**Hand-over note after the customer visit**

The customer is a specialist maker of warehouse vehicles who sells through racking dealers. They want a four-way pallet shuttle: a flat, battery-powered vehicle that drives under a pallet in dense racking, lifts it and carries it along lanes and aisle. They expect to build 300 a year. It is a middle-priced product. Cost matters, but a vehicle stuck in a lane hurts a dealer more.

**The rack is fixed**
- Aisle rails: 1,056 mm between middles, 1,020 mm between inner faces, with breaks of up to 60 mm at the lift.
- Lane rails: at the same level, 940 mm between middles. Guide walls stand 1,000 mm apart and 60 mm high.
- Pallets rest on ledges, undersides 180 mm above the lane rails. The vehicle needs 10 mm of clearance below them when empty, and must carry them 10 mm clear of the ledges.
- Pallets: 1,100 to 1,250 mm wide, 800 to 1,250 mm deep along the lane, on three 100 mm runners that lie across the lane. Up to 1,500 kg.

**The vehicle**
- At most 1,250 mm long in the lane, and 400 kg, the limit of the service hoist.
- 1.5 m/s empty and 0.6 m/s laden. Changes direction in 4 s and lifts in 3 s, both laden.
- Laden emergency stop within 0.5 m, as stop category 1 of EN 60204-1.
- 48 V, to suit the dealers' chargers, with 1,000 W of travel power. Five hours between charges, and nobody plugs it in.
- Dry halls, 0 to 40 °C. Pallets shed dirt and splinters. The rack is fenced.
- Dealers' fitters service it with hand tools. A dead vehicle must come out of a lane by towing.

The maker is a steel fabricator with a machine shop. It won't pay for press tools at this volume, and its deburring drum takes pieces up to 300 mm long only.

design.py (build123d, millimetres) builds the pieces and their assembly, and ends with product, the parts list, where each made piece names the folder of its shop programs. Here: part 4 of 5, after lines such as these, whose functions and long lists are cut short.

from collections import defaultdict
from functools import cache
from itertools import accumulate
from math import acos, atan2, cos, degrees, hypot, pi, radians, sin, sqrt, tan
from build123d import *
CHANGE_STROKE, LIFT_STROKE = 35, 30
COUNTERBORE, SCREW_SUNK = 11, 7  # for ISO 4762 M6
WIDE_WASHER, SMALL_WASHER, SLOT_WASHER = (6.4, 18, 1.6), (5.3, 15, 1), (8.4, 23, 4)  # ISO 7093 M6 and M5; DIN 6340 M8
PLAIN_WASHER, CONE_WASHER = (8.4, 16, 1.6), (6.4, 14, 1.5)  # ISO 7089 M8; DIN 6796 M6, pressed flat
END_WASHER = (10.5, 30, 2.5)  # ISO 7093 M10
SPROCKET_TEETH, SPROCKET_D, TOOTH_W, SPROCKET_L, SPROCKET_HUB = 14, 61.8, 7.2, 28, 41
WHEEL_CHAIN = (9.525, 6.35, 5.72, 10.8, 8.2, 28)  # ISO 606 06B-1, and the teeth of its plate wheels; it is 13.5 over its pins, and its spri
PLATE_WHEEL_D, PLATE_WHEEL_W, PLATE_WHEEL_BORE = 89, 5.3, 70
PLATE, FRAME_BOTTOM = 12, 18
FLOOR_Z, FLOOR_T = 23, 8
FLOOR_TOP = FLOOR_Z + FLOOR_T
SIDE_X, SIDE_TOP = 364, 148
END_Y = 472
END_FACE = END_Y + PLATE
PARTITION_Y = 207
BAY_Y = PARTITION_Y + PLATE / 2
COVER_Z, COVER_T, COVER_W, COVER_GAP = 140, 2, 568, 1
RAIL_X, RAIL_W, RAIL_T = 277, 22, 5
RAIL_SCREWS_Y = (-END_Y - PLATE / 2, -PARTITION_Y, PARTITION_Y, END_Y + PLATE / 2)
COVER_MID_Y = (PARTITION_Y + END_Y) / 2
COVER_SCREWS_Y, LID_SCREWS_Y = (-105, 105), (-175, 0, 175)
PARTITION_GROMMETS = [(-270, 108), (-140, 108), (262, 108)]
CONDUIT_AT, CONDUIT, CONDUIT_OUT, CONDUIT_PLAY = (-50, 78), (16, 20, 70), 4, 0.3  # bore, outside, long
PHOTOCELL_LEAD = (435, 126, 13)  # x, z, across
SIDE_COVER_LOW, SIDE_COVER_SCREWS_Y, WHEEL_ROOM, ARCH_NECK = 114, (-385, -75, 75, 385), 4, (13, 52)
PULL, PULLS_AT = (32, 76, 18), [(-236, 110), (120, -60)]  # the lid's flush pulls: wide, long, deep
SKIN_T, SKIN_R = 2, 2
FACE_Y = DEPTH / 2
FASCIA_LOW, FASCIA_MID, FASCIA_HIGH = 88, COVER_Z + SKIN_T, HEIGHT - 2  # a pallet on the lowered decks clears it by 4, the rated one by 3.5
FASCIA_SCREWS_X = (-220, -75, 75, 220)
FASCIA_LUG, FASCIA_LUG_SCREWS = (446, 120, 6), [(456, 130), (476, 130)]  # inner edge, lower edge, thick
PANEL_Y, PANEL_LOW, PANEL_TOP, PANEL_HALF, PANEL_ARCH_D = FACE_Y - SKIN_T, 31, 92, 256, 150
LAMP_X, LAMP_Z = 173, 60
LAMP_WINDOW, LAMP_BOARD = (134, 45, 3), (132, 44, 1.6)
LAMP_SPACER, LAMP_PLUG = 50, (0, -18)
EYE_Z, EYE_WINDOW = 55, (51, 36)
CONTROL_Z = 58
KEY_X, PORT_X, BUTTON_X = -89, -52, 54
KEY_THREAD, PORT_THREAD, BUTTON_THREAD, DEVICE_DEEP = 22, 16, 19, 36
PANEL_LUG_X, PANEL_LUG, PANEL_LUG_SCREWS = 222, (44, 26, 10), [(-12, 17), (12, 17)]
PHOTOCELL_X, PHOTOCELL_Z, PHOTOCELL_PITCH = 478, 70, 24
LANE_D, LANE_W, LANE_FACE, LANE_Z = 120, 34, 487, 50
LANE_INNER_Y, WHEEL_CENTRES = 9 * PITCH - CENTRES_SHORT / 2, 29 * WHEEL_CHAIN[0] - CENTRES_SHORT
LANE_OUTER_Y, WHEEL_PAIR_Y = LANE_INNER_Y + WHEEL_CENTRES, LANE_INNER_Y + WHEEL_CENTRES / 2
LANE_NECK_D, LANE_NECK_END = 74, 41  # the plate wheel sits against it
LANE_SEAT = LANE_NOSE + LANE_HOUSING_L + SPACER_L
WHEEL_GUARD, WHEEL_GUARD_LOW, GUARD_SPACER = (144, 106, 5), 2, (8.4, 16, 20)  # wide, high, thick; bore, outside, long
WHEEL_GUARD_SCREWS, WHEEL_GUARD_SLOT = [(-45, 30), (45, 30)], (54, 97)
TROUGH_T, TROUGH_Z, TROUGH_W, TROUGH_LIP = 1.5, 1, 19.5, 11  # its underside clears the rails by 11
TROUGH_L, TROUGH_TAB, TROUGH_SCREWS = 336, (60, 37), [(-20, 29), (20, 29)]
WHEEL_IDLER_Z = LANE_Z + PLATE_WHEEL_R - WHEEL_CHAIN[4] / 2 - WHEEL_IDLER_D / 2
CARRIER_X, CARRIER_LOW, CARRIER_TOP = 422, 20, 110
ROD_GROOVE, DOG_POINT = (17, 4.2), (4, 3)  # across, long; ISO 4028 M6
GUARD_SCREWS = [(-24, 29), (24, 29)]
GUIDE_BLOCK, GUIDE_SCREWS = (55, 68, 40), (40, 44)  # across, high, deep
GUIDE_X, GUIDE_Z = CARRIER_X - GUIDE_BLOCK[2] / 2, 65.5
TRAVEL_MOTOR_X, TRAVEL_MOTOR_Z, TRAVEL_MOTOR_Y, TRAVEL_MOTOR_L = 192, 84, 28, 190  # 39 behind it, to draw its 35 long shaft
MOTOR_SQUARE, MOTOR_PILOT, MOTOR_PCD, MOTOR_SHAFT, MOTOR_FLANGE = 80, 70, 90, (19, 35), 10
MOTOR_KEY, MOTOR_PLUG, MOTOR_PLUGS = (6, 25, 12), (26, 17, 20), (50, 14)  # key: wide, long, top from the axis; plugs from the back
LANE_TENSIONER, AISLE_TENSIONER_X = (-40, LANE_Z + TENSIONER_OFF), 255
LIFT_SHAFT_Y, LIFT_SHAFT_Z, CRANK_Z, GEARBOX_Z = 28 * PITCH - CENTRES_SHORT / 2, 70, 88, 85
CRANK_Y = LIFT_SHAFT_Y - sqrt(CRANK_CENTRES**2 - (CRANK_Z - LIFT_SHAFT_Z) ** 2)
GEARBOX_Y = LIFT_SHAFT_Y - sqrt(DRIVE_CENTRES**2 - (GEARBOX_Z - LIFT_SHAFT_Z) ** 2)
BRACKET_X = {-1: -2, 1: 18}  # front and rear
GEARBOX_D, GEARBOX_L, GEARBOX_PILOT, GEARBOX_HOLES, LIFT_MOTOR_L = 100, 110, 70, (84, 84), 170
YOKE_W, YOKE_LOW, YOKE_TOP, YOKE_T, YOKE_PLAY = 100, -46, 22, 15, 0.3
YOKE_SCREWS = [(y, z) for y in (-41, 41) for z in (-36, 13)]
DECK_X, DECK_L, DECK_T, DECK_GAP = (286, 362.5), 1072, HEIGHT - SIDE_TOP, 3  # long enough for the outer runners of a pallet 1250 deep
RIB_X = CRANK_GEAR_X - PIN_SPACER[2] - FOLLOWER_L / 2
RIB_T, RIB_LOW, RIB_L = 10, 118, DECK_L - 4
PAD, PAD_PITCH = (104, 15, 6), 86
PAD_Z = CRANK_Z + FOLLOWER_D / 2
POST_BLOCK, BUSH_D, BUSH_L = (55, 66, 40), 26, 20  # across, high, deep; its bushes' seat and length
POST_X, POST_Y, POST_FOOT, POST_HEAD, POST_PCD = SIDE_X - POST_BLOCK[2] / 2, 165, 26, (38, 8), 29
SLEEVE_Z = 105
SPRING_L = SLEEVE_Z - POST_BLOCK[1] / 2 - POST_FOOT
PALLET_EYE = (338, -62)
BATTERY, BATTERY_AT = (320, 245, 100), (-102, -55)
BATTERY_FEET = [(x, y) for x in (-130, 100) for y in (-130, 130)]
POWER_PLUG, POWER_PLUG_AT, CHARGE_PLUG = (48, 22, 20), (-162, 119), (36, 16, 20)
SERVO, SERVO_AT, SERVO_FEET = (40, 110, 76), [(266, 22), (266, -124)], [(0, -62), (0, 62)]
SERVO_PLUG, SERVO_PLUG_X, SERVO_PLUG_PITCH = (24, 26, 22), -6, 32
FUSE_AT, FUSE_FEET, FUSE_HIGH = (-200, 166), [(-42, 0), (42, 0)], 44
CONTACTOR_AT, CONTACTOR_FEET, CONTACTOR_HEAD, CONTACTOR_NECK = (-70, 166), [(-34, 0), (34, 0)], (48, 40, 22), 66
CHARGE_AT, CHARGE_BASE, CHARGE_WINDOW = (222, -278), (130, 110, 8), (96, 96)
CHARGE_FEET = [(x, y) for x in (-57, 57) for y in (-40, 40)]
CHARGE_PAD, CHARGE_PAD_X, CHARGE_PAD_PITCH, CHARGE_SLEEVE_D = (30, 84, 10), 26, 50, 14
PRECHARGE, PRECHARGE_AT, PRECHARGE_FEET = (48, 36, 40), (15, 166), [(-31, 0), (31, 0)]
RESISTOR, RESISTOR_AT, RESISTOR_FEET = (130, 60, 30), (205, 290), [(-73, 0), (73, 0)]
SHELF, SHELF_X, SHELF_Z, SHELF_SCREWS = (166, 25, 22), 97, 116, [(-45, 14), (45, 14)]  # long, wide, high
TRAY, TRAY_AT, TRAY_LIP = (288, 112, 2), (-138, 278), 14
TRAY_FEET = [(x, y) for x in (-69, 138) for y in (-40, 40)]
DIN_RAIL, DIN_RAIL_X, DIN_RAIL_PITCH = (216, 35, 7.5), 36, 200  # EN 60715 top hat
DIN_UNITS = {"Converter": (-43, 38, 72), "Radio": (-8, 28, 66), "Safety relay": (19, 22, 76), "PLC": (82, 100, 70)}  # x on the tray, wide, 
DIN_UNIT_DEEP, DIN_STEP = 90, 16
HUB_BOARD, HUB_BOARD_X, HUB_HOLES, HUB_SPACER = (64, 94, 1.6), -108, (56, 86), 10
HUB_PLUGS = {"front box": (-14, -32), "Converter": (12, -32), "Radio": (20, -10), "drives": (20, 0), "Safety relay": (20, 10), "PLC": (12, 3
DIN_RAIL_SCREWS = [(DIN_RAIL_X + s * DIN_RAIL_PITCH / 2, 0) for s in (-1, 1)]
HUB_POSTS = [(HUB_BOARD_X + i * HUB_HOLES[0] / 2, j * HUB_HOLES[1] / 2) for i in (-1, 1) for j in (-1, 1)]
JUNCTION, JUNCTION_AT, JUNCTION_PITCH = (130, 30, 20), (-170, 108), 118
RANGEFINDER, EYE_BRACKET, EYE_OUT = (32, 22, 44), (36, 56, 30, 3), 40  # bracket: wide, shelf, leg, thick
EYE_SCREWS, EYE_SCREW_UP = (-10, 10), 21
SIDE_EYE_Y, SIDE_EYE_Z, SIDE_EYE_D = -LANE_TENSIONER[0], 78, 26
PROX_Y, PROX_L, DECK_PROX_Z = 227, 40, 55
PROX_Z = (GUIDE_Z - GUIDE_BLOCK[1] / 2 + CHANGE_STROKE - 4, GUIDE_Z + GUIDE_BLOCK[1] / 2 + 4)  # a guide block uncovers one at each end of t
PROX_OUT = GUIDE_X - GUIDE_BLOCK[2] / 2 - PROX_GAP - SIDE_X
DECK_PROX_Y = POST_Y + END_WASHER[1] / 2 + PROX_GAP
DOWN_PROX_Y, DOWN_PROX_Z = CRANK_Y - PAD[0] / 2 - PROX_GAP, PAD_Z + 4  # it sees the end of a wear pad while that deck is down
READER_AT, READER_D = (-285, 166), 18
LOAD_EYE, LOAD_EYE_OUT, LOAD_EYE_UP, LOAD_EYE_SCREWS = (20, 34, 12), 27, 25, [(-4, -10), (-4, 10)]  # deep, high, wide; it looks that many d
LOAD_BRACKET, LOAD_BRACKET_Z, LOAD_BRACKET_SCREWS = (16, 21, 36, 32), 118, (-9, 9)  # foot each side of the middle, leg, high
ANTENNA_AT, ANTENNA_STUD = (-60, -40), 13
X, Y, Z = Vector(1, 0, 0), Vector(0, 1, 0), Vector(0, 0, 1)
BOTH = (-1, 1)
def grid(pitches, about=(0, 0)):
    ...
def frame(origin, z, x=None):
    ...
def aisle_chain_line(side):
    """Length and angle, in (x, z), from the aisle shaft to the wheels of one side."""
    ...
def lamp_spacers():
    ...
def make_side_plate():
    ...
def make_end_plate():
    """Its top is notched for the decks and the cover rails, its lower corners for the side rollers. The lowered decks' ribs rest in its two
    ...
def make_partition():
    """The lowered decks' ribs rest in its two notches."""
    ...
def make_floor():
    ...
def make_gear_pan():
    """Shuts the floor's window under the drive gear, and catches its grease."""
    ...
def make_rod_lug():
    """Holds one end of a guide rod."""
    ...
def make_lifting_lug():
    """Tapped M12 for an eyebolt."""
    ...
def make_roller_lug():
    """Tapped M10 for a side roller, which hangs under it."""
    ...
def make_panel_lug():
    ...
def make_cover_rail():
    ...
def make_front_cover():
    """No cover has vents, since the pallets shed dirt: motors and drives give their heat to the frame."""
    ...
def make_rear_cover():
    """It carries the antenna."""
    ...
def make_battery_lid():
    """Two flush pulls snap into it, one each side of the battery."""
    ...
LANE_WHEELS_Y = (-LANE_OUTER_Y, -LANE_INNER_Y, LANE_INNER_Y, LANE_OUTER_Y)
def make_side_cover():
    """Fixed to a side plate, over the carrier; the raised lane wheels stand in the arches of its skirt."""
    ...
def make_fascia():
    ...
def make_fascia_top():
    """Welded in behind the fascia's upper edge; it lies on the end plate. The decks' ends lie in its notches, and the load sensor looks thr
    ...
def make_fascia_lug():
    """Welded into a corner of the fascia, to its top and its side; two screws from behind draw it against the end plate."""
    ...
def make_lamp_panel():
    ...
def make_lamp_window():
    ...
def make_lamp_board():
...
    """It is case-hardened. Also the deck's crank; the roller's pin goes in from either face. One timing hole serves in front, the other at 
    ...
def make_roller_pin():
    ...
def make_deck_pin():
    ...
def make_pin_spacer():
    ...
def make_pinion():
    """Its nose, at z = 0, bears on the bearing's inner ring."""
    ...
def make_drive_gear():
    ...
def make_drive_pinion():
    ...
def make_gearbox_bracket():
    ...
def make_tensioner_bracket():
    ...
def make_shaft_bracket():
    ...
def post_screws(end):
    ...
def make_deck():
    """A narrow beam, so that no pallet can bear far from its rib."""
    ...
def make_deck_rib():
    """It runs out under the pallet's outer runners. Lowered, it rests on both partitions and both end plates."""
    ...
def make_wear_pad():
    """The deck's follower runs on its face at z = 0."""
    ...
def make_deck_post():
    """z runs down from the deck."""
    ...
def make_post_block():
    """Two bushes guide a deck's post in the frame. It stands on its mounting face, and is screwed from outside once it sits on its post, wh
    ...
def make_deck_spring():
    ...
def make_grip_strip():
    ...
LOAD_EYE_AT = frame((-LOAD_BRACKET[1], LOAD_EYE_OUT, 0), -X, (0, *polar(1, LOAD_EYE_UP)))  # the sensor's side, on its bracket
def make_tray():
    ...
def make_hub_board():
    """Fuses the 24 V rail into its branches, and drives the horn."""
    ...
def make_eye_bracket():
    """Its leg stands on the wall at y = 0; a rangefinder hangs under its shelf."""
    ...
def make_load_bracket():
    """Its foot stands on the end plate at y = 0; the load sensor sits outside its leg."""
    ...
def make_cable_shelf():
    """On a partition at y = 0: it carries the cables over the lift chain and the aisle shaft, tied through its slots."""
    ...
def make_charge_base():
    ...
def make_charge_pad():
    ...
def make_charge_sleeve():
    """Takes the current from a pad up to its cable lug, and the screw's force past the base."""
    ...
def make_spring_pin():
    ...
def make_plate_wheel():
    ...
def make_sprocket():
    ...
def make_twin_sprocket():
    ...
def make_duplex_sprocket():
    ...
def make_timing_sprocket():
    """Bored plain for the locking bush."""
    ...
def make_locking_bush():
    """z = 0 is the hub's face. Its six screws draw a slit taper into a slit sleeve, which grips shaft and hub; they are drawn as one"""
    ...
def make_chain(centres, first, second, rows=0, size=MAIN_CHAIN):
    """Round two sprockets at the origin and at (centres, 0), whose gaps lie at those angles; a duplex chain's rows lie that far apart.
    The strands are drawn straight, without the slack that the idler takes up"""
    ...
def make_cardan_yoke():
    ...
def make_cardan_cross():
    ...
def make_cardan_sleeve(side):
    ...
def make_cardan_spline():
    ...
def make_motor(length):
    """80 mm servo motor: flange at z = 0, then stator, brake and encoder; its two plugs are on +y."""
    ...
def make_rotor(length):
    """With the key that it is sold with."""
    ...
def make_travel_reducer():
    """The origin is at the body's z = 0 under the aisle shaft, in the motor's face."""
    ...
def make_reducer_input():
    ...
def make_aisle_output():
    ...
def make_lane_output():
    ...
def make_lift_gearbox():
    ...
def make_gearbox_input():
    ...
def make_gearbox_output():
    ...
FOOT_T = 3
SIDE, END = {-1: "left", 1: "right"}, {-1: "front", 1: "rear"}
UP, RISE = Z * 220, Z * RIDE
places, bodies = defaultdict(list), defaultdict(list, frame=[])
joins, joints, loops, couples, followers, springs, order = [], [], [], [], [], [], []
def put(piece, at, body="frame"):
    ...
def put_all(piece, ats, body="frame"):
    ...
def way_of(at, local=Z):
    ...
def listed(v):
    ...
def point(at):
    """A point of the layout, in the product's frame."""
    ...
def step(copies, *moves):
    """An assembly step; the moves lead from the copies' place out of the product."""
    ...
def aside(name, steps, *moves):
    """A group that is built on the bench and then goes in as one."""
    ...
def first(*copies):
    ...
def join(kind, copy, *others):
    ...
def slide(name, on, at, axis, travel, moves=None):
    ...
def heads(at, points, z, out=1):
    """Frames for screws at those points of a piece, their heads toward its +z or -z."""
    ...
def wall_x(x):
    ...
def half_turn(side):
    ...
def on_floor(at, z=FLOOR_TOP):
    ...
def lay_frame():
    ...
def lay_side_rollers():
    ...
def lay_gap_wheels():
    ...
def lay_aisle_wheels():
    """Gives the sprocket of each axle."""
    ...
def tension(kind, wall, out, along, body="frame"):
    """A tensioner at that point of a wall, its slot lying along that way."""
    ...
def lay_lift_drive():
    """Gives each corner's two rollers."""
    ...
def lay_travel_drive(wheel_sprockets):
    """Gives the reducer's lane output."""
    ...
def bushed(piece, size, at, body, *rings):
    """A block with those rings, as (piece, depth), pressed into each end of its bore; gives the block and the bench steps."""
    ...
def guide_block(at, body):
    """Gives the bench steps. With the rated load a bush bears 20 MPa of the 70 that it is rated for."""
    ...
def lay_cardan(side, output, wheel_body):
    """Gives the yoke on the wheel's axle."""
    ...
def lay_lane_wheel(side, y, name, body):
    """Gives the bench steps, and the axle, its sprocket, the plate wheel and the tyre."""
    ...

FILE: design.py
def lay_wheel_chain(side, end, body):
    """The chain from an inner lane wheel to its outer one, its trough, and the guard with its idler; gives the chain."""
    out = X * side * 160
    chain = put("Wheel chain", frame((side * (LANE_FACE - LANE_NECK_END - PLATE_WHEEL_W / 2), end * WHEEL_PAIR_Y - WHEEL_CENTRES / 2, LANE_Z), X, Y), body)
    at = frame((side * (CARRIER_X + PLATE + GUARD_SPACER[2]), end * WHEEL_PAIR_Y, 0), X * side, Y * side)
    foot, face = at * frame((0, WHEEL_IDLER_Z, 0), -Z), at * Pos(0, WHEEL_IDLER_Z, WHEEL_GUARD[2])
    post, idler = put("Wheel post", foot, body), put("Wheel idler", foot, body)
    steps = [first(post), step(idler, out), step(put("Wheel guard", at, body), out), step(put("Washer M8", face, body), out), step(put("Button screw M8x16", face * Pos(0, 0, PLAIN_WASHER[2]), body), out)]
    trough = Pos(0, end * WHEEL_PAIR_Y) * half_turn(side)
    order.extend([{"put": [chain], "in_place": "opened"}, step(put("Wheel trough", trough, body), -UP),
                  step(put_all("Button screw M5x10", [trough * frame((CARRIER_X + PLATE + TROUGH_T, *p), X) for p in TROUGH_SCREWS], body), out),
                  step(put_all("Guard spacer", heads(at, WHEEL_GUARD_SCREWS, 0, -1), body), out), *aside(f"{END[end]} {SIDE[side]} wheel guard", steps, out),
                  step(put_all("Button screw M8x35", heads(at, WHEEL_GUARD_SCREWS, WHEEL_GUARD[2]), body), out)])
    return chain


def lay_carrier(side, output, rollers):
    """The guide blocks go on their rods first; the carrier is pushed on to their dowels and screwed to them, bare face to bare face. Gives its wheels, as (joint, tyre)."""
    body, out, turn = f"{SIDE[side]} carrier", X * side * 160, half_turn(side)
    slide(f"{SIDE[side]} direction change", "frame", (side * GUIDE_X, 0, GUIDE_Z), Z, [-YOKE_PLAY, CHANGE_STROKE + YOKE_PLAY], body)
    blocks = [frame((side * CARRIER_X, end * PARTITION_Y, GUIDE_Z), X * -side, Y) for end in BOTH]
    for end, at in zip(BOTH, blocks):
        order.extend(aside(f"{END[end]} {SIDE[side]} guide", guide_block(at, body), out))
    order.append(step(put_all("Guide rod", [Pos(side * GUIDE_X, end * PARTITION_Y, FRAME_BOTTOM) for end in BOTH]), UP))
    lugs = [frame((side * GUIDE_X, end * PARTITION_Y + side * (ROD_GROOVE[0] / 2 + 16), SIDE_TOP - PLATE / 2), Y * side) for end in BOTH]
    order.append(step(put_all("Dog screw", lugs), Y * side * 18, UP))
    names = [f"{SIDE[side]} lane wheel {k}" for k in (1, 2, 3, 4)]
    steps = [first(put("Carrier", turn * wall_x(CARRIER_X), body))]
    benches, wheels = zip(*(lay_lane_wheel(side, y, name, body) for y, name in zip(LANE_WHEELS_Y, names)))
    axles, sprockets, plates, tyres = zip(*wheels)
    chain = put("Lane chain", frame((side * (LANE_FACE - LANE_SEAT - TOOTH_W / 2), -LANE_INNER_Y, LANE_Z), X, Y), body)
    guard_screws = [turn * frame((CARRIER_X - SKIN_T, *p), -X) for p in GUARD_SCREWS]
    steps += [*sum(benches, []), *tension("Short", (side * CARRIER_X, side * LANE_TENSIONER[0], LANE_TENSIONER[1]), X * -side, Z, body), step(put("Chain guard", turn, body), -UP),
              step(put_all("Button screw M5x10", guard_screws, body), -out), {"put": [chain], "in_place": "opened"}]
    couples.append({"follows": names[1], "drive": names[2], "between": sprockets[1:3], "belt": chain})
    for end in BOTH:
        yoke_at = frame((side * (CARRIER_X - YOKE_T), end * CRANK_Y, CRANK_Z), X * side, Y * side)
        yoke = put("Yoke", yoke_at, body)
        steps += [step(yoke, -out), step(put_all("Screw M8x25", heads(yoke_at, YOKE_SCREWS, 0, -1), body), -out)]
        if end < 0:  # the rear yoke bears as much as the front one
            followers.append({"joint": f"{SIDE[side]} direction change", "between": [yoke, rollers[end, side][0]], "pushed": True})
    yoke, pin_at = lay_cardan(side, output, names[2])
    pin = put("Spring pin", Pos(pin_at), names[2])
    join("press", pin, yoke, axles[2])
    order.extend([*aside(body, steps, out), step(pin, -UP), step(put_all("Screw M6x30", [f for at in blocks for f in heads(at, grid(GUIDE_SCREWS), SCREW_SUNK - PLATE, -1)], body), out)])
    for end, outer, inner in ((-1, 0, 1), (1, 3, 2)):
        couples.append({"follows": names[outer], "drive": names[inner], "between": [plates[outer], plates[inner]], "belt": lay_wheel_chain(side, end, body)})
    return [list(pair) for pair in zip(names, tyres)]


def rangefinder(wall, out, z, looks):
    """A bracket on the wall at that point, standing out from it, with a rangefinder that looks out (1) or through the wall (-1)."""
    at = frame(wall + Z * (z + RANGEFINDER[1] / 2), Z, out.cross(Z))
    eye = at * Pos(0, EYE_OUT) * half_turn(looks)
    steps = [first(put("Eye bracket", at)), step([put("Rangefinder", eye), put("Rangefinder lens", eye)], Z * -60),
             step(put_all("Screw M4x10", heads(at, [(x, EYE_OUT) for x in EYE_SCREWS], EYE_BRACKET[3])), Z * 60)]
    screws = put_all("Screw M5x12", [at * frame((x, EYE_BRACKET[3], EYE_SCREW_UP), Y) for x in EYE_SCREWS])
    order.extend([*aside(f"rangefinder {len(places['Rangefinder'])}", steps, out * 2, UP), step(screws, out * 16, UP)])


def lay_sensors():
    for side in BOTH:
        rangefinder(Vector(SIDE_X, SIDE_EYE_Y) * side, X * -side, SIDE_EYE_Z, -1)
    carrier = [(frame((SIDE_X + PROX_OUT, -PROX_Y, z), -X), PROX_OUT) for z in PROX_Z]
    decks_down = [(frame((side * RIB_X, DOWN_PROX_Y, DOWN_PROX_Z), -Y), DOWN_PROX_Y - BAY_Y + PLATE) for side in BOTH]
    for at, wall in [*carrier, (frame((POST_X, DECK_PROX_Y, DECK_PROX_Z), Y), BAY_Y - DECK_PROX_Y), *decks_down]:
        order.extend([step(put("Proximity switch", at), way_of(at) * 42, UP), step(put("Nut M8x1", at * Pos(0, 0, wall)), way_of(at) * 30, UP)])
    order.extend([step(put("Tag reader", on_floor(READER_AT, FLOOR_Z)), UP), step(put("Nut M18x1", on_floor(READER_AT)), UP)])


TERMINAL_STACK = [0, *accumulate((CHARGE_BASE[2], WIDE_WASHER[2], CONE_WASHER[2]))]


def bolt_down(steps, at, feet, screw, thick=FOOT_T):
    order.extend([*steps, step(put_all(screw, heads(at, feet, thick)), UP)])


def lay_electrics():
    for piece, at, feet in (("Servo drive", SERVO_AT[0], SERVO_FEET), ("Servo drive", SERVO_AT[1], SERVO_FEET), ("Fuse block", FUSE_AT, FUSE_FEET), ("Contactor", CONTACTOR_AT, CONTACTOR_FEET),
                            ("Precharge relay", PRECHARGE_AT, PRECHARGE_FEET)):
        bolt_down([step(put(piece, on_floor(at)), UP)], on_floor(at), feet, "Screw M5x10")
    at = on_floor(CHARGE_AT)
    terminals = grid((2 * CHARGE_PAD_X, CHARGE_PAD_PITCH))
    steps = [first(put("Charge base", at)), step(put_all("Charge pad", [at * Pos(s * CHARGE_PAD_X, 0) for s in BOTH]), Z * -60)]
    for piece, z in zip(("Charge sleeve", "Wide washer", "Spring washer", "Screw M6x20"), TERMINAL_STACK):
        steps.append(step(put_all(piece, heads(at, terminals, z)), UP))
    washers = step(put_all("Small washer", heads(at, CHARGE_FEET, CHARGE_BASE[2])), UP)
    bolt_down([*aside("charging plate", steps, UP), washers], at, CHARGE_FEET, "Screw M5x16", CHARGE_BASE[2] + SMALL_WASHER[2])
    at = on_floor(TRAY_AT)
    top = at * Pos(0, 0, TRAY[2])
    rail = put("DIN rail", top * Pos(DIN_RAIL_X, 0))
    units = [put(name, top * Pos(x, 0)) for name, (x, _, _) in DIN_UNITS.items()]
    join("snap", rail, *units)  # each has a sprung latch, drawn as a fixed hook
    tray, nuts, posts = put("Tray", at), put_all("Clinch nut", heads(at, DIN_RAIL_SCREWS, 0, -1)), put_all("Standoff", heads(at, HUB_POSTS, 0))
    join("press", tray, *nuts, *posts)
    steps = [first(tray), step(nuts, -UP), step(posts, -UP), step(rail, UP), step(put_all("Button screw M4x6", heads(top, DIN_RAIL_SCREWS, 1)), UP),
             step(put("Hub board", top * Pos(HUB_BOARD_X, 0, HUB_SPACER)), UP), step(put_all("Screw M3x6", heads(top, HUB_POSTS, HUB_SPACER + HUB_BOARD[2])), UP)]
    bolt_down(aside("control tray", steps, UP), at, TRAY_FEET, "Button screw M5x8", TRAY[2])
    order.append(step(units, UP))
    bolt_down([step(put("Battery", on_floor(BATTERY_AT)), UP)], on_floor(BATTERY_AT), BATTERY_FEET, "Screw M6x10")
    for end in BOTH:
        at = frame((SHELF_X, end * BAY_Y, SHELF_Z), Z, X * end)
        order.extend([step(put("Cable shelf", at), UP), step(put_all("Button screw M5x10", [at * frame((x, SKIN_T, z), Y) for x, z in SHELF_SCREWS]), Y * end * 12, UP)])


def lay_rails():
    rails = [Pos(side * RAIL_X, 0, COVER_Z - RAIL_T) for side in BOTH]
    order.extend([step(put_all("Cover rail", rails), UP), step(put_all("Sunk screw M5x12", [f for at in rails for f in heads(at, [(0, y) for y in RAIL_SCREWS_Y], RAIL_T)]), UP)])


def lay_deck(side, rollers):
    """It is lowered in with its blocks on its posts."""
    body, turn = f"{SIDE[side]} deck", half_turn(side)
    top = turn * Pos(0, 0, SIDE_TOP)
    deck, rib = put("Deck", top, body), put("Deck rib", turn * wall_x(RIB_X - RIB_T / 2), body)
    join("weld", deck, rib)  # MAG, stitched; unbroken over the last 150 mm and round the tips
    pads_at = [frame((side * RIB_X, end * CRANK_Y, PAD_Z), Z, Y) for end in BOTH]
    posts_at = [frame((side * POST_X, end * POST_Y, SIDE_TOP), -Z, X) for end in BOTH]
    pads, grip = put_all("Wear pad", pads_at, body), put("Grip strip", top * Pos(0, 0, DECK_T), body)
    join("glue", grip, deck)
    eye = top * frame((*PALLET_EYE, DECK_T), -Z)
    steps = [first(deck), step(rib, -UP), step(pads, -UP), step(put_all("Sunk screw M5x16", [f for at in pads_at for f in heads(at, [(s * PAD_PITCH / 2, 0) for s in BOTH], 0, -1)], body), -UP),
             step(put_all("Deck post", posts_at, body), -UP), step(put_all("Sunk screw M5x16", heads(top, post_screws(-1) + post_screws(1), DECK_T), body), UP), step(grip, UP),
             step(put("Pallet sensor", eye, body), -UP), step(put("Nut M12x1", eye * Pos(0, 0, DECK_T), body), -UP)]
    sleeves = [frame((side * SIDE_X, end * POST_Y, SLEEVE_Z), X * -side, Y) for end in BOTH]
    for end, at in zip(BOTH, sleeves):
        steps += aside(f"{END[end]} {SIDE[side]} sleeve", bushed("Post block", POST_BLOCK, at, "frame", ("Bush", 0))[1], -UP)
    screws = put_all("Button screw M6x25", [f for at in sleeves for f in heads(at, grid(GUIDE_SCREWS), -PLATE, -1)])
    feet = [Pos(side * POST_X, end * POST_Y, POST_FOOT) for end in BOTH]
    coils = put_all("Deck spring", feet, body)
    order.extend([*aside(body, steps, UP), step(screws, X * side * 160), step(coils, -UP), step(put_all("End washer", [at * Pos(0, 0, -END_WASHER[2]) for at in feet], body), -UP),
                  step(put_all("Button screw M10x20", [at * frame((0, 0, -END_WASHER[2]), -Z) for at in feet], body), -UP)])
    springs.extend({"copy": coil, "from": [body, point(at.position)], "to": ["frame", point(at.position + Z * SPRING_L)]} for coil, at in zip(coils, feet))
    slide(f"{SIDE[side]} pallet lift", "frame", (side * POST_X, 0, SLEEVE_Z), Z, [0, LIFT_STROKE], body)
    followers.append({"joint": f"{SIDE[side]} pallet lift", "between": [pads[0], rollers[-1, side][1]], "toward": -1})  # and the rear pad on its roller
    return grip


def load_bracket_at(end):
    return frame((0, end * END_FACE, LOAD_BRACKET_Z), Z, X * end)

def lay_face(end):
    turn, out = half_turn(-end), Y * end * 140
    wall = lambda x, z: frame((x, end * END_FACE, z), Y * end, X * -end)
    rangefinder(Y * end * END_FACE, Y * end, EYE_Z, 1)
    at = load_bracket_at(end)
    steps = [first(put("Load bracket", at)), step(put("Load sensor", at * LOAD_EYE_AT), UP), step(put_all("Screw M3x6", heads(at * LOAD_EYE_AT, LOAD_EYE_SCREWS, -SKIN_T, -1)), X * end * 60)]
    order.extend([*aside(f"{END[end]} load sensor", steps, out), step(put_all("Screw M5x12", [at * frame((x, SKIN_T, 0), Y) for x in LOAD_BRACKET_SCREWS]), out)])
    box = wall(*JUNCTION_AT)
    cells = [frame((side * PHOTOCELL_X, end * END_Y, PHOTOCELL_Z), Y * -end, X) for side in BOTH]
    order.extend([step(put("Junction box", box), out), step(put_all("Screw M4x20", heads(box, [(s * JUNCTION_PITCH / 2, 0) for s in BOTH], JUNCTION[2] - 8)), out),
                  step(put_all("Photocell", cells), UP), step(put_all("Black screw M5x20", [f for at in cells for f in heads(at, [(0, s * PHOTOCELL_PITCH / 2) for s in BOTH], -PLATE, -1)]), out),
                  step(put_all("Spacer M4x50", [wall(*p) for p in lamp_spacers()]), out), step(put_all("Lamp board", [wall(s * LAMP_X, LAMP_Z) * Pos(0, 0, LAMP_SPACER) for s in BOTH]), out),
                  step(put_all("Screw M4x8", [wall(*p) * Pos(0, 0, LAMP_SPACER + LAMP_BOARD[2]) for p in lamp_spacers()]), out)])
    face = lambda x, z: turn * frame((x, -PANEL_Y, z), -Y, X)
    panel = put("Lamp panel", turn * Pos(0, -PANEL_Y))
    windows = put_all("Lamp window", [face(s * LAMP_X, LAMP_Z) * Pos(0, 0, -SKIN_T - LAMP_WINDOW[2]) for s in BOTH])
    join("glue", panel, *windows)  # acrylic foam tape, which lets the window grow
    devices = (("Key switch" if end < 0 else "Stop button", KEY_X, KEY_THREAD), ("Service port", PORT_X, PORT_THREAD), ("Start button", BUTTON_X, BUTTON_THREAD))
    steps = [first(panel), step(windows, -out), step([put(piece, face(x, CONTROL_Z)) for piece, x, _ in devices], out),
             step([put(f"Panel nut M{d}", face(x, CONTROL_Z) * frame((0, 0, -SKIN_T), -Z, Y)) for _, x, d in devices], -out)]
    below = [turn * frame((s * PANEL_LUG_X + x, -END_FACE - y, PANEL_LOW), -Z) for s in BOTH for x, y in PANEL_LUG_SCREWS]
    order.extend([*aside(f"{END[end]} panel", steps, out), step(put_all("Button screw M5x10", below), Z * -60)])
    fascia, top = put("Fascia", turn * Pos(0, -FACE_Y)), put("Fascia top", turn * Pos(0, -FACE_Y))
    join("weld", fascia, top)  # TIG in 20 mm stitches from the middle out, filled and ground flush
    lugs = put_all("Fascia lug", [frame((0, end * (END_FACE + FASCIA_LUG[2] / 2), 0), Y * -side, X * side) * Pos(0, 0, -FASCIA_LUG[2] / 2) for side in BOTH])
    join("weld", fascia, *lugs)  # TIG, from inside
    join("weld", top, *lugs)
    behind = [frame((side * x, end * END_Y, z), Y * -end) for side in BOTH for x, z in FASCIA_LUG_SCREWS]
    order.extend([*aside(f"{END[end]} fascia", [first(fascia), step(top, UP), step(lugs, -out)], UP), step(put_all("Small washer", behind), Y * -end * 25, UP),
                  step(put_all("Black screw M5x20", [at * Pos(0, 0, SMALL_WASHER[2]) for at in behind]), Y * -end * 25, UP),
                  step(put_all("Button screw M5x10", [Pos(x, end * (END_Y + PLATE / 2), FASCIA_MID) for x in FASCIA_SCREWS_X]), UP)])


def lay_covers():
    for piece, y, screws_y in (("Front cover", -COVER_MID_Y, COVER_SCREWS_Y), ("Battery lid", 0, LID_SCREWS_Y), ("Rear cover", COVER_MID_Y, COVER_SCREWS_Y)):
        at = Pos(0, y, COVER_Z)
        cover = put(piece, at)
        if piece == "Rear cover":
            mast = at * Pos(*ANTENNA_AT, COVER_T)
            order.extend(aside("rear cover", [first(cover), step(put("Antenna", mast), UP), step(put("Nut M12x1", mast * frame((0, 0, -COVER_T), -Z)), -UP)], UP))
        elif piece == "Battery lid":
            pulls = put_all("Flush pull", [at * Pos(x, y, COVER_T) * half_turn(x) for x, y in PULLS_AT])
            join("snap", cover, *pulls)
            order.extend(aside("battery lid", [first(cover), step(pulls, UP)], UP))
        else:
            order.append(step(cover, UP))
        order.append(step(put_all("Button screw M5x8", heads(at, [(s * RAIL_X, y) for s in BOTH for y in screws_y], COVER_T)), UP))
    for turn in map(half_turn, BOTH):
        bolt_down([step(put("Side cover", turn), UP)], turn, [(SIDE_X + PLATE / 2, y) for y in SIDE_COVER_SCREWS_Y], "Button screw M5x10", SIDE_TOP + SKIN_T)


def lay_out():
    """Lays the whole vehicle out in its order of assembly; gives the lane wheels and the grip strips."""
    lay_frame()
    bolt_down([step(put("Brake resistor", on_floor(RESISTOR_AT)), UP)], on_floor(RESISTOR_AT), RESISTOR_FEET, "Screw M5x10")
    lay_sensors()
    sprockets = lay_aisle_wheels()
    lay_gap_wheels()
    lay_side_rollers()
    rollers = lay_lift_drive()
    output = lay_travel_drive(sprockets)
    lay_electrics()
    lay_rails()
    grips = [lay_deck(side, rollers) for side in BOTH]
    wheels = [pair for side in BOTH for pair in lay_carrier(side, output, rollers)]
    for end in BOTH:
        lay_face(end)
    lay_covers()
    return wheels, grips


# ================================================================ harness
RED, BLACK, ORANGE, GREEN, VIOLET, GREY = (f"{colour} rubber" for colour in ("#b3261e", "black", "#e07818", "#2e8b47", "#6a3f9e", "#8d9196"))
BEND = 4  # radius in cable diameters, where there is room
OVERHEAD, OVER_MOTOR, OVER_UNIT, UNDER_RIB = 122, 130, 136, 123  # height of the runs under the covers, over the lift motor, over a flange unit, under a deck's rib
ON_SHELF = SHELF_Z + SKIN_T
PAST_MOTOR = 386  # between a lift shaft and the aisle chains
FACE_RUN = END_FACE + 12
# A pallet sensor's lead hangs from its deck in a free loop, which takes up the lift; its first tie is on the side plate, at the top of the rising leg.
LOOP_WALL, LOOP_LOW, LOOP_TOP = (SIDE_X - 2, PALLET_EYE[1] + 36), 44, 100


def cable(d, finish, *corners, hung_from=None):
    """A cable that is tied to the frame along those corners, each rounded; hung_from is its moving end, (body, point, direction)."""
    corners = [Vector(p) for p in corners]
    legs = [b - a for a, b in zip(corners, corners[1:])]
    ways = [leg.normalized() for leg in legs]
    turns = [0, *(tan(radians(a.get_angle(b)) / 2) for a, b in zip(ways, ways[1:])), 0]
    room = [leg.length / (a + b or 1e-9) for leg, a, b in zip(legs, turns, turns[1:])]
    points = [(corners[0], ways[0])]
    for k in range(1, len(legs)):
        back = turns[k] * min(BEND * d, room[k - 1], room[k])
        points += [(corners[k] - ways[k - 1] * back, ways[k - 1]), (corners[k] + ways[k] * back, ways[k])]
    points.append((corners[-1], ways[-1]))
    kept = [p for p, after in zip(points, points[1:]) if (p[0] - after[0]).length > 0.5] + points[-1:]
    stations = [hung_from] * bool(hung_from) + [("frame", at, way) for at, way in kept]
    return {"d": d, "finish": finish, "through": [[body, point(at), listed(way)] for body, at, way in stations]}


def at_x(p, x):
    return Vector(x, p.Y, p.Z)


def at_y(p, y):
    return Vector(p.X, y, p.Z)


def at_z(p, z):
    return Vector(p.X, p.Y, z)


def in_grommet(k, y, dx=0, dz=0):
    """A point on a line through a grommet: the partitions' three from the left, then the end plates' conduit."""
    x, z = (*PARTITION_GROMMETS, CONDUIT_AT)[k]
    return Vector(x + dx, y, z + dz)


def terminal(unit, dx=0, end=-1, dy=0):
    x, _, high = DIN_UNITS[unit]
    return Vector(TRAY_AT[0] + x + dx, TRAY_AT[1] + end * (DIN_UNIT_DEEP - DIN_STEP) / 2 + dy, FLOOR_TOP + TRAY[2] + high - DIN_STEP)


def hub_plug(name):
    x, y = HUB_PLUGS[name]
    return Vector(TRAY_AT[0] + HUB_BOARD_X + x, TRAY_AT[1] + y, FLOOR_TOP + TRAY[2] + HUB_SPACER + HUB_BOARD[2])


def drive_plug(drive, k, face, aside=(0, 0, 0)):
    """A face of a drive's supply (1), control (0) or motor (-1) plug; drive 0 is the travel's, 1 the lift's."""
    middle = Vector(SERVO_AT[drive][0] + SERVO_PLUG_X, SERVO_AT[drive][1] + k * SERVO_PLUG_PITCH, FLOOR_TOP + SERVO[2] + SERVO_PLUG[2] / 2)
    return middle + face * abs(face.dot(Vector(SERVO_PLUG))) / 2 + Vector(aside)


def down_to(p, z=OVERHEAD):
    return at_z(p, z), p


def power_cables():
    plug = lambda dx, dz=0: Vector(POWER_PLUG_AT[0] + dx, BATTERY_AT[1] + BATTERY[1] / 2 + POWER_PLUG[1], POWER_PLUG_AT[1] + dz)
    fuse = lambda dx, dy=0: Vector(FUSE_AT[0] + dx, FUSE_AT[1] + dy, FLOOR_TOP + FUSE_HIGH)
    contactor = lambda side, dy, dz=0: Vector(CONTACTOR_AT[0] + side * CONTACTOR_HEAD[0] / 2, CONTACTOR_AT[1] + dy, FLOOR_TOP + CONTACTOR_NECK + CONTACTOR_HEAD[2] / 2 + dz)
    cables = [cable(8, RED, plug(-18), at_y(plug(-18), 110), *down_to(fuse(-20), plug(0).Z)),
              cable(8, RED, fuse(20, -6), at_z(fuse(20, -6), contactor(-1, 0, -6).Z), contactor(-1, -6, -6)),
              cable(4, RED, fuse(8, 6), at_z(fuse(8, 6), 100), in_grommet(1, 172, -6, -4), in_grommet(1, 241, -6, -4), *down_to(terminal("Converter", 8), 104)),
              cable(4, BLACK, plug(-6, 5), at_y(plug(-6, 5), 130), in_grommet(1, 185, -6, 4), in_grommet(1, 233, -6, 4), *down_to(terminal("Converter", -8), 112))]
    for drive, (red_y, black_y, x) in enumerate(((152, 132, 250), (160, 140, 276))):  # plus from the contactor, minus from the battery
        for finish, dz, start in ((RED, 6, [contactor(1, red_y - CONTACTOR_AT[1]), (0, red_y, 108)]),
                                  (BLACK, -2, [plug(18 - 8 * drive, -3), at_y(plug(18 - 8 * drive, -3), black_y), (0, black_y, 116)])):
            end = drive_plug(drive, 1, Y, (0, 0, dz))
            y = Vector(start[-1]).Y
            approach = [(end.X, y, 127), (end.X, 100, end.Z)] if drive == 0 else [(x, y, 127), (x, 100, end.Z), (x, end.Y + 48, end.Z), at_y(end, end.Y + 14)]
            cables.append(cable(6, finish, *start, (60, y, 127), *approach, end))
    for side, finish in zip(BOTH, (BLACK, RED)):
        pad = Vector(CHARGE_AT[0] + side * CHARGE_PAD_X, CHARGE_AT[1] + CHARGE_PAD_PITCH / 2, FLOOR_TOP + TERMINAL_STACK[-1] + 6)
        start, lane = in_grommet(1, BATTERY_AT[1] - BATTERY[1] / 2 - CHARGE_PLUG[1], 0, side * 4), ON_SHELF + 7 + side * 3.5
        cables.append(cable(6, finish, start, at_y(start, -235.5), (-40, -235.5, lane), (150, -235.5, lane), *down_to(pad, lane)))
    relay = lambda dx, dy: Vector(PRECHARGE_AT[0] + dx, PRECHARGE_AT[1] + dy, FLOOR_TOP + PRECHARGE[2])
    live, supply = contactor(-1, 2, 4), drive_plug(0, 1, Y, (7, 0, -6))
    cables += [cable(3, RED, live, live - X * 10, at_z(live - X * 10, 130), *down_to(relay(12, 2), 130)),
               cable(3, RED, contactor(1, 6, -4), *down_to(relay(-12, 6), contactor(1, 6, -4).Z)),
               cable(3, GREY, contactor(1, 14, 2), *down_to(relay(0, 14), contactor(1, 14, 2).Z)),
               cable(6, BLACK, supply, at_y(supply, 90), in_grommet(2, 150, -2, -5), in_grommet(2, 240, -2, -5), *down_to(Vector(RESISTOR_AT[0] + 45, RESISTOR_AT[1], FLOOR_TOP + RESISTOR[2]), 103))]
    return cables + [cable(4, VIOLET, plug(2, 6), at_y(plug(2, 6), 130), in_grommet(1, 180, 2, 7), in_grommet(1, 237, 2, 7), (-120, 237, 118), *down_to(terminal("PLC", -42, dy=-4), 118)),
                     cable(3, GREY, contactor(-1, 8, 4), in_grommet(1, CONTACTOR_AT[1] + 8, 7), in_grommet(1, 245, 7), *down_to(terminal("Safety relay", 6, dy=4), 108))]


def motor_cables():
    """Power and brake in one orange cable, the encoder in a green one."""
    over = MOTOR_SQUARE / 2 + 6
    travel = [Vector(TRAVEL_MOTOR_X, TRAVEL_MOTOR_Y - TRAVEL_MOTOR_L + z, TRAVEL_MOTOR_Z + over) for z in MOTOR_PLUGS]
    lift = [Vector(BRACKET_X[-1] - GEARBOX_L - LIFT_MOTOR_L + z, over - GEARBOX_Y, GEARBOX_Z) for z in MOTOR_PLUGS]
    power, encoder = drive_plug(0, -1, -X, (0, 6, 9)), drive_plug(0, -1, -X, (0, -6, 6))
    cables = [cable(10, ORANGE, power, at_y(travel[0], power.Y), travel[0] + Y * MOTOR_PLUG[2] / 2),
              cable(5, GREEN, encoder, at_y(travel[1] + X * 34, encoder.Y), travel[1] + X * 34, travel[1] + X * MOTOR_PLUG[0] / 2)]
    plugs = lift[0] + Vector(MOTOR_PLUG[0] / 2, 2, 0), lift[1] + Y * 5
    power, encoder = drive_plug(1, -1, -Y, (-1, 0, -5.5)), drive_plug(1, -1, -Y, (8, 0, -4))
    return cables + [cable(10, ORANGE, power, at_y(power, -246), (215, -246, ON_SHELF + 5.2), (185, -228, ON_SHELF + 5.2), (-160, -228, ON_SHELF + 5.2), (-205, plugs[0].Y, GEARBOX_Z), plugs[0]),
                     cable(5, GREEN, encoder, at_y(encoder, -232), (240, -226, 133), (190, -220.5, ON_SHELF + 2.7), (-160, -220.5, ON_SHELF + 2.7), (-215, -217, GEARBOX_Z), at_y(plugs[1], -217), plugs[1])]


def bus_cables():
    def from_right(d, finish, start, dx, dz, lane, end, hung_from=None):
        """Through the rear partition's right grommet, and over the shelf to the tray."""
        y, z = lane[0], ON_SHELF + lane[1]
        return cable(d, finish, *start, in_grommet(2, 185, dx, dz), in_grommet(2, 232, dx, dz), (200, y, z), (0, y, z), *down_to(end, z), hung_from=hung_from)

    def from_left(start, dx, dz, lane, end, hung_from=None):
        """A sensor's lead through the left grommet."""
        return cable(3, BLACK, *start, in_grommet(0, 190, dx, dz), in_grommet(0, 230, dx, dz), (-200, *lane), *down_to(terminal("PLC", end), lane[1]), hung_from=hung_from)
    control = lambda drive, dy, dz=0: drive_plug(drive, 0, X, (0, dy, dz))
    cables = []
    for d, finish, dz, x, hole, lane, end in ((5, VIOLET, 6, 291, (0, 8), (222, 6), terminal("PLC", 30)), (4, GREY, 0, 287, (6.5, 5), (228, 5.5), terminal("Safety relay", -5)),
                                              (4, RED, -6, 291, (-6, 6), (234, 5.5), hub_plug("drives"))):  # CAN, safe torque off and 24 V: to the travel drive, and on to the lift drive
        feed, link = control(0, 8, dz), (control(0, -6, dz), control(1, 6, dz))
        cables += [from_right(d, finish, [feed, at_x(feed, x), (x, 120, feed.Z)], *hole, lane, end), cable(d, finish, link[0], at_x(link[0], 291), at_x(link[1], 291), link[1])]
    for a, b in ((hub_plug("Converter"), terminal("Converter", 0, 1)), (hub_plug("Radio"), terminal("Radio", -6, 1)), (hub_plug("Safety relay"), terminal("Safety relay", -6, 1, -4)),
                 (hub_plug("PLC"), terminal("PLC", -40, 1, 4)), (terminal("Radio", 6, 1), terminal("PLC", -20, 1)), (terminal("Safety relay", 6, 1, -4), terminal("PLC", 10, 1, -4))):
        high = 96 + 3 * len(cables)
        cables.append(cable(4, GREY, a, at_z(a, high), *down_to(b, high)))
    radio = at_z(terminal("Radio", dy=DIN_UNIT_DEEP / 2), FLOOR_TOP + TRAY[2] + DIN_UNITS["Radio"][2])
    cables.append(cable(3, BLACK, radio, at_z(radio, 115), *down_to(Vector(ANTENNA_AT[0], COVER_MID_Y + ANTENNA_AT[1], COVER_Z + COVER_T - ANTENNA_STUD), 115)))
    # The sensors inside the frame
    side_eye = lambda side: Vector(side * (SIDE_X - EYE_OUT), side * SIDE_EYE_Y + RANGEFINDER[0] / 2, SIDE_EYE_Z)
    pallet_eye = lambda side: (f"{SIDE[side]} deck", Vector(side * PALLET_EYE[0], side * PALLET_EYE[1], SIDE_TOP + DECK_T - PROX_L), -Z)
    loop = lambda side: [(side * x, side * y, z) for (x, y), z in ((PALLET_EYE, LOOP_LOW + 3 * BEND), (PALLET_EYE, LOOP_LOW), (LOOP_WALL, LOOP_LOW), (LOOP_WALL, LOOP_TOP))]
    down = lambda side: Vector(side * RIB_X, DOWN_PROX_Y - PROX_L, DOWN_PROX_Z)
    up, reader = Vector(POST_X, DECK_PROX_Y + PROX_L, DECK_PROX_Z), Vector(*READER_AT, FLOOR_Z + PROX_L)
    cables += [from_right(3, BLACK, [side_eye(1), at_y(side_eye(1), 85), (282, 88, 106)], 8.5, -0.5, (222, 1.7), terminal("PLC", 44)),
               from_right(3, BLACK, [*loop(1), (294, LOOP_WALL[1], LOOP_TOP), (292, 85, 106)], 6, -6, (228, 1.7), terminal("PLC", 38), pallet_eye(1)),
               cable(3, BLACK, up, at_y(up, 234), (270, 234, DECK_PROX_Z), (220, 234, ON_SHELF + 1.7), (0, 234, ON_SHELF + 1.7), *down_to(terminal("PLC", 22), ON_SHELF + 1.7)),
               cable(3, BLACK, down(1), at_y(down(1), -100), at_x(control(1, 0, -9), 292), control(1, 0, -9)),
               from_left([side_eye(-1), at_y(side_eye(-1), 40), in_grommet(0, 85, -6, 6)], -6, 6, (222, 128), -30),
               from_left([*loop(-1), in_grommet(0, -LOOP_WALL[1], -6, -5)], -6, -5, (227, 124), -24, pallet_eye(-1)),
               from_left([down(-1), at_y(down(-1), 165), in_grommet(0, 165, -9)], -9, 0, (222, 132), -18),
               from_left([reader, at_z(reader, 95), in_grommet(0, 170, 0, 8)], 0, 8, (227, 132), -12)]
    for z, dx in zip(PROX_Z, (1, 6)):
        tail, end = Vector(SIDE_X + PROX_OUT - PROX_L, -PROX_Y, z), control(1, -6, dx - 4)
        cables.append(cable(3, BLACK, tail, (325, -PROX_Y, z), (292, -PROX_Y, 100), in_grommet(2, -PROX_Y, dx, -6), in_grommet(2, -190, dx, -6), (286, -180, end.Z + 1), at_x(end, 286), end))
    return cables


def face_cables(end):
    """The trunk from the hub to that face's I/O box, and the leads from the box to all that sits on the face, except the key switch or stop button."""
    box_x, box_z = JUNCTION_AT
    start = hub_plug(f"{END[end]} box")
    inside = ([at_z(start, 108), in_grommet(0, 212, 7), in_grommet(0, 120), in_grommet(0, -228), (-270, -256, OVER_MOTOR), (-270, -PAST_MOTOR, OVER_MOTOR)] if end < 0
              else [at_z(start, 112), (start.X, PAST_MOTOR, 112)])
    cables = [cable(6, VIOLET, start, *inside, in_grommet(3, end * PAST_MOTOR, -3, 2), in_grommet(3, end * (END_FACE + 40), -3, 2),
                    (box_x + JUNCTION[0] / 2, end * (END_FACE + JUNCTION[2] / 2), box_z))]
    port = lambda dx, up: Vector(box_x + dx, end * FACE_RUN, box_z + up * JUNCTION[1] / 2)
    backs = [(-end * x, PANEL_Y - DEVICE_DEEP, CONTROL_Z) for x in (PORT_X, BUTTON_X)] + [(0, END_FACE + EYE_OUT - RANGEFINDER[2] / 2, EYE_Z - 6)]
    for k, (x, y, z) in enumerate(sorted(backs)):
        run = end * (FACE_RUN - 6 * (x == 0))
        cables.append(cable(3, BLACK, (x, end * y, z), (x, run, z), at_z(port(52 - 9 * k, -1), 66 - 2 * k), port(52 - 9 * k, -1)))
    for side in BOTH:
        pad = Vector(side * LAMP_X, end * (END_FACE + LAMP_SPACER), LAMP_Z + LAMP_PLUG[1])
        cables.append(cable(3, BLACK, pad, at_y(pad, end * FACE_RUN), *down_to(port(-LAMP_X - box_x + 12 * (side > 0), -1), pad.Z)[side < 0:]))
        cell, (x, z, _) = Vector(side * (PHOTOCELL_X - 8), end * (END_Y - 12), PHOTOCELL_Z), PHOTOCELL_LEAD
        cables.append(cable(3, BLACK, cell, (side * x, cell.Y, cell.Z), (side * x, cell.Y, z), (side * x, end * FACE_RUN, z),
                            *((side * x, end * FACE_RUN, z) for x, z in ((385, UNDER_RIB), (275, UNDER_RIB), (245, OVER_UNIT))), *down_to(port(side * 40, 1), OVER_UNIT)))
    eye = load_bracket_at(end) * LOAD_EYE_AT
    foot, lid = (eye * Pos(0, LOAD_EYE[1] / 2, LOAD_EYE[2] / 2)).position, Vector(box_x + 40, end * (END_FACE + JUNCTION[2]), box_z - 8)
    bend = foot + way_of(eye, Y) * 12
    return cables + [cable(3, BLACK, foot, bend, at_y(lid, bend.Y), lid)]


def stop_cable():
    """Both channels of the stop button, straight to the safety relay."""
    back = Vector(-KEY_X, PANEL_Y - DEVICE_DEEP, CONTROL_Z)
    return cable(4, RED, back, at_y(back, FACE_RUN), (40, END_FACE + 19, 84), in_grommet(3, END_FACE + 19, 3.5, -3), in_grommet(3, 400, 3.5, -3),
                 (-60, 360, 110), *down_to(terminal("Safety relay", 0, 1, 4), 110))


def key_cable():
    """From the key switch to the converter's remote input, beside the front trunk."""
    back = Vector(KEY_X, DEVICE_DEEP - PANEL_Y, CONTROL_Z)
    return cable(3, RED, back, at_y(back, -FACE_RUN - 4), (KEY_X + 10, -FACE_RUN - 4, CONDUIT_AT[1] - 3), in_grommet(3, -FACE_RUN - 4, 4, -3), in_grommet(3, 8 - PAST_MOTOR, 4, -3),
                 (-262, 8 - PAST_MOTOR, OVER_MOTOR), (-262, -256, OVER_MOTOR), in_grommet(0, -228, 5, -6), in_grommet(0, -190, 5, -6), in_grommet(0, 190, 1, -8), in_grommet(0, 230, 1, -8),
                 (-215, 245, 104), *down_to(terminal("Converter", dy=4), 104))


def lay_cables():
    return [*power_cables(), *motor_cables(), *bus_cables(), *face_cables(-1), *face_cables(1), stop_cable(), key_cable()]


# ================================================================ the product
S235, S355, DC01, DX51D = "mild steel S235", "structural steel S355", "steel DC01", "galvanised steel DX51D"
SHAFTING = "hardened shaft steel"
C45, CRMO, CASE_STEEL, POM, PA, ALU = "steel C45", "alloy steel 42CrMo4", "case-hardening steel 16MnCr5", "acetal (POM)", "PA6", "aluminium 6061-T6"
YELLOW, GRAPHITE, WHITE, ZINC, BLACKENED = "#ecbb35 paint", "#474c5c paint", "#f2f3f2 paint", "zinc steel", "blackened steel"
TRAVEL_MOTOR = "servo motor 48 V 1000 W 3000 rpm, 3.2 N m, with brake and encoder"
LIFT_MOTOR = "servo motor 48 V 750 W 3000 rpm, 2.4 N m, with brake and encoder"
REDUCER = "shuttle travel reducer with two crossed outputs, 10.8:1 and 11.25:1"
GEARBOX = "planetary gearbox 120:1, 260 N m, 9 kN radial on taper rollers"
CARDAN = "telescopic cardan shaft DIN 808, bore 18"
FLANGE_UNIT = "slim two-bolt flange bearing unit, bore 25, holes 99 apart"
FOLLOWER = "track roller NATV12-PP, 12x32x15"
SIDE_ROLLER = "polyurethane stud roller 40x16, stud M10"
EYE = "laser rangefinder 24 V 2 W"
BEARING_6003, BEARING_6205, BEARING_6206 = "ball bearing 6003-2RS C3, 17x35x10", "ball bearing 6205-2RS C3, 25x52x15", "ball bearing 6206-2RS C3, 30x62x16"
BEARING_3205, BEARING_30206 = "double-row ball bearing 3205-2RS C3, 25x52x20.6", "taper roller bearing 30206, 30x62x17.25"
COARSE = {3: 0.5, 4: 0.7, 5: 0.8, 6: 1, 8: 1.25, 10: 1.5, 12: 1.75}


def made(folder, material, finish, **more):
    return {"folder": folder, "material": material, "finish": finish, **more}


def bought(name, grams, finish="steel", material="steel", **more):
    return {"bought": name, "grams": grams, "finish": finish, "material": material, **more}


def tapped(taps):
    return [{"male": False, "d": d, "pitch": COARSE[d], "from": listed(at), "to": listed(Vector(at) - way * deep)} for d, at, way, deep in taps]


def stud(d, pitch, start, end):
    return {"male": True, "d": d, "pitch": pitch, "from": [0, 0, start], "to": [0, 0, end]}


def aisle_chain(side):
    length, angle = aisle_chain_line(side)
    return make_chain(length, -angle, -angle)


if __name__ == "__main__":
    lane_wheels, grip_strips = lay_out()
    assembly = Compound(children=[
        *[at * make_floor() for at in places["Floor"]],  # Floor
        *[at * make_gear_pan() for at in places["Gear pan"]],  # Gear pan
        *[at * make_partition() for at in places["Partition"]],  # Partition
        *[at * make_side_plate() for at in places["Side plate"]],  # Side plate
        *[at * make_end_plate() for at in places["End plate"]],  # End plate
        *[at * make_rod_lug() for at in places["Rod lug"]],  # Rod lug
        *[at * make_lifting_lug() for at in places["Lifting lug"]],  # Lifting lug
        *[at * make_panel_lug() for at in places["Panel lug"]],  # Panel lug
        *[at * make_cover_rail() for at in places["Cover rail"]],  # Cover rail
        *[at * make_front_cover() for at in places["Front cover"]],  # Front cover
        *[at * make_battery_lid() for at in places["Battery lid"]],  # Battery lid
        *[at * make_rear_cover() for at in places["Rear cover"]],  # Rear cover
        *[at * make_side_cover() for at in places["Side cover"]],  # Side cover
        *[at * make_fascia() for at in places["Fascia"]],  # Fascia
        *[at * make_fascia_top() for at in places["Fascia top"]],  # Fascia top
        *[at * make_fascia_lug() for at in places["Fascia lug"]],  # Fascia lug
        *[at * make_lamp_panel() for at in places["Lamp panel"]],  # Lamp panel
        *[at * make_lamp_window() for at in places["Lamp window"]],  # Lamp window
        *[at * make_lamp_board() for at in places["Lamp board"]],  # Lamp board
        *[at * make_aisle_hub() for at in places["Aisle hub"]],  # Aisle hub
        *[at * make_aisle_tyre() for at in places["Aisle tyre"]],  # Aisle tyre
        *[at * make_gap_hub() for at in places["Gap hub"]],  # Gap hub
        *[at * make_gap_tyre() for at in places["Gap tyre"]],  # Gap tyre
        *[at * make_lane_hub() for at in places["Lane hub"]],  # Lane hub
        *[at * make_lane_tyre() for at in places["Lane tyre"]],  # Lane tyre
        *[at * make_gap_pin() for at in places["Gap pin"]],  # Gap pin
        *[at * make_aisle_housing() for at in places["Aisle housing"]],  # Aisle housing
        *[at * make_lane_housing() for at in places["Lane housing"]],  # Lane housing
        *[at * make_aisle_axle() for at in places["Aisle axle"]],  # Aisle axle
        *[at * make_idle_axle() for at in places["Idle axle"]],  # Idle axle
        *[at * make_driven_axle() for at in places["Driven axle"]],  # Driven axle
        *[at * make_cardan_axle() for at in places["Cardan axle"]],  # Cardan axle
        *[at * make_aisle_shaft() for at in places["Aisle shaft"]],  # Aisle shaft
        *[at * make_lift_shaft() for at in places["Lift shaft"]],  # Lift shaft
        *[at * make_rear_lift_shaft() for at in places["Rear lift shaft"]],  # Rear lift shaft
        *[at * make_aisle_spacer() for at in places["Aisle spacer"]],  # Aisle spacer
        *[at * make_lane_spacer() for at in places["Lane spacer"]],  # Lane spacer
        *[at * make_aisle_tube() for at in places["Aisle tube"]],  # Aisle tube
        *[at * make_lane_tube() for at in places["Lane tube"]],  # Lane tube
        *[at * make_crank_tube() for at in places["Crank tube"]],  # Crank tube
        *[at * make_short_post() for at in places["Short post"]],  # Short post
        *[at * make_long_post() for at in places["Long post"]],  # Long post
        *[at * make_wheel_post() for at in places["Wheel post"]],  # Wheel post
        *[at * make_short_idler() for at in places["Short idler"]],  # Short idler
        *[at * make_long_idler() for at in places["Long idler"]],  # Long idler
        *[at * make_wheel_idler() for at in places["Wheel idler"]],  # Wheel idler
        *[at * make_carrier() for at in places["Carrier"]],  # Carrier
        *[at * make_yoke() for at in places["Yoke"]],  # Yoke
        *[at * make_guide_block() for at in places["Guide block"]],  # Guide block
        *[at * make_guide_rod() for at in places["Guide rod"]],  # Guide rod
        *[at * make_chain_guard() for at in places["Chain guard"]],  # Chain guard
        *[at * make_wheel_guard() for at in places["Wheel guard"]],  # Wheel guard
        *[at * make_wheel_trough() for at in places["Wheel trough"]],  # Wheel trough
        *[at * make_roller_lug() for at in places["Roller lug"]],  # Roller lug
        *[at * make_crank_block() for at in places["Crank block"]],  # Crank block
        *[at * make_crankshaft() for at in places["Crankshaft"]],  # Crankshaft
        *[at * make_crank_gear() for at in places["Crank gear"]],  # Crank gear
        *[at * make_pinion() for at in places["Pinion"]],  # Pinion
        *[at * make_drive_gear() for at in places["Drive gear"]],  # Drive gear
        *[at * make_drive_pinion() for at in places["Drive pinion"]],  # Drive pinion
        *[at * make_roller_pin() for at in places["Roller pin"]],  # Roller pin

        *[at * make_deck_pin() for at in places["Deck pin"]],  # Deck pin
        *[at * make_pin_spacer() for at in places["Pin spacer"]],  # Pin spacer
        *[at * make_gearbox_bracket() for at in places["Gearbox bracket"]],  # Gearbox bracket
        *[at * make_tensioner_bracket() for at in places["Tensioner bracket"]],  # Tensioner bracket
        *[at * make_shaft_bracket() for at in places["Shaft bracket"]],  # Shaft bracket
        *[at * make_deck() for at in places["Deck"]],  # Deck
        *[at * make_deck_rib() for at in places["Deck rib"]],  # Deck rib
        *[at * make_wear_pad() for at in places["Wear pad"]],  # Wear pad
        *[at * make_deck_post() for at in places["Deck post"]],  # Deck post
        *[at * make_post_block() for at in places["Post block"]],  # Post block
        *[at * make_deck_spring() for at in places["Deck spring"]],  # Deck spring
        *[at * make_grip_strip() for at in places["Grip strip"]],  # Grip strip
        *[at * make_tray() for at in places["Tray"]],  # Tray
        *[at * make_hub_board() for at in places["Hub board"]],  # Hub board
        *[at * make_eye_bracket() for at in places["Eye bracket"]],  # Eye bracket
        *[at * make_load_bracket() for at in places["Load bracket"]],  # Load bracket
        *[at * make_cable_shelf() for at in places["Cable shelf"]],  # Cable shelf
        *[at * make_charge_base() for at in places["Charge base"]],  # Charge base
        *[at * make_charge_pad() for at in places["Charge pad"]],  # Charge pad
        *[at * make_charge_sleeve() for at in places["Charge sleeve"]],  # Charge sleeve
        *[at * make_motor(TRAVEL_MOTOR_L) for at in places["Travel motor"]],  # Travel motor
        *[at * make_rotor(TRAVEL_MOTOR_L) for at in places["Travel rotor"]],  # Travel rotor
        *[at * make_motor(LIFT_MOTOR_L) for at in places["Lift motor"]],  # Lift motor
        *[at * make_rotor(LIFT_MOTOR_L) for at in places["Lift rotor"]],  # Lift rotor
        *[at * make_travel_reducer() for at in places["Travel reducer"]],  # Travel reducer
        *[at * make_reducer_input() for at in places["Reducer input"]],  # Reducer input
        *[at * make_aisle_output() for at in places["Aisle output"]],  # Aisle output
        *[at * make_lane_output() for at in places["Lane output"]],  # Lane output
        *[at * make_lift_gearbox() for at in places["Lift gearbox"]],  # Lift gearbox
        *[at * make_gearbox_input() for at in places["Gearbox input"]],  # Gearbox input
        *[at * make_gearbox_output() for at in places["Gearbox output"]],  # Gearbox output
        *[at * make_cardan_yoke() for at in places["Cardan yoke"]],  # Cardan yoke
        *[at * make_cardan_cross() for at in places["Cardan cross"]],  # Cardan cross
        *[at * make_cardan_sleeve(1) for at in places["Short cardan sleeve"]],  # Short cardan sleeve
        *[at * make_cardan_sleeve(-1) for at in places["Long cardan sleeve"]],  # Long cardan sleeve
        *[at * make_cardan_spline() for at in places["Cardan spline"]],  # Cardan spline
        *[at * make_spring_pin() for at in places["Spring pin"]],  # Spring pin
        *[at * make_sprocket() for at in places["Sprocket"]],  # Sprocket
        *[at * make_twin_sprocket() for at in places["Twin sprocket"]],  # Twin sprocket
        *[at * aisle_chain(-1) for at in places["Long aisle chain"]],  # Long aisle chain
        *[at * aisle_chain(1) for at in places["Short aisle chain"]],  # Short aisle chain
        *[at * make_chain(2 * LANE_INNER_Y, 90, 90) for at in places["Lane chain"]],  # Lane chain
        *[at * make_plate_wheel() for at in places["Plate wheel"]],  # Plate wheel
        *[at * make_chain(WHEEL_CENTRES, 90, 90, size=WHEEL_CHAIN) for at in places["Wheel chain"]],  # Wheel chain
        *[at * make_duplex_sprocket() for at in places["Duplex sprocket"]],  # Duplex sprocket
        *[at * make_timing_sprocket() for at in places["Timing sprocket"]],  # Timing sprocket
        *[at * make_locking_bush() for at in places["Locking bush"]],  # Locking bush
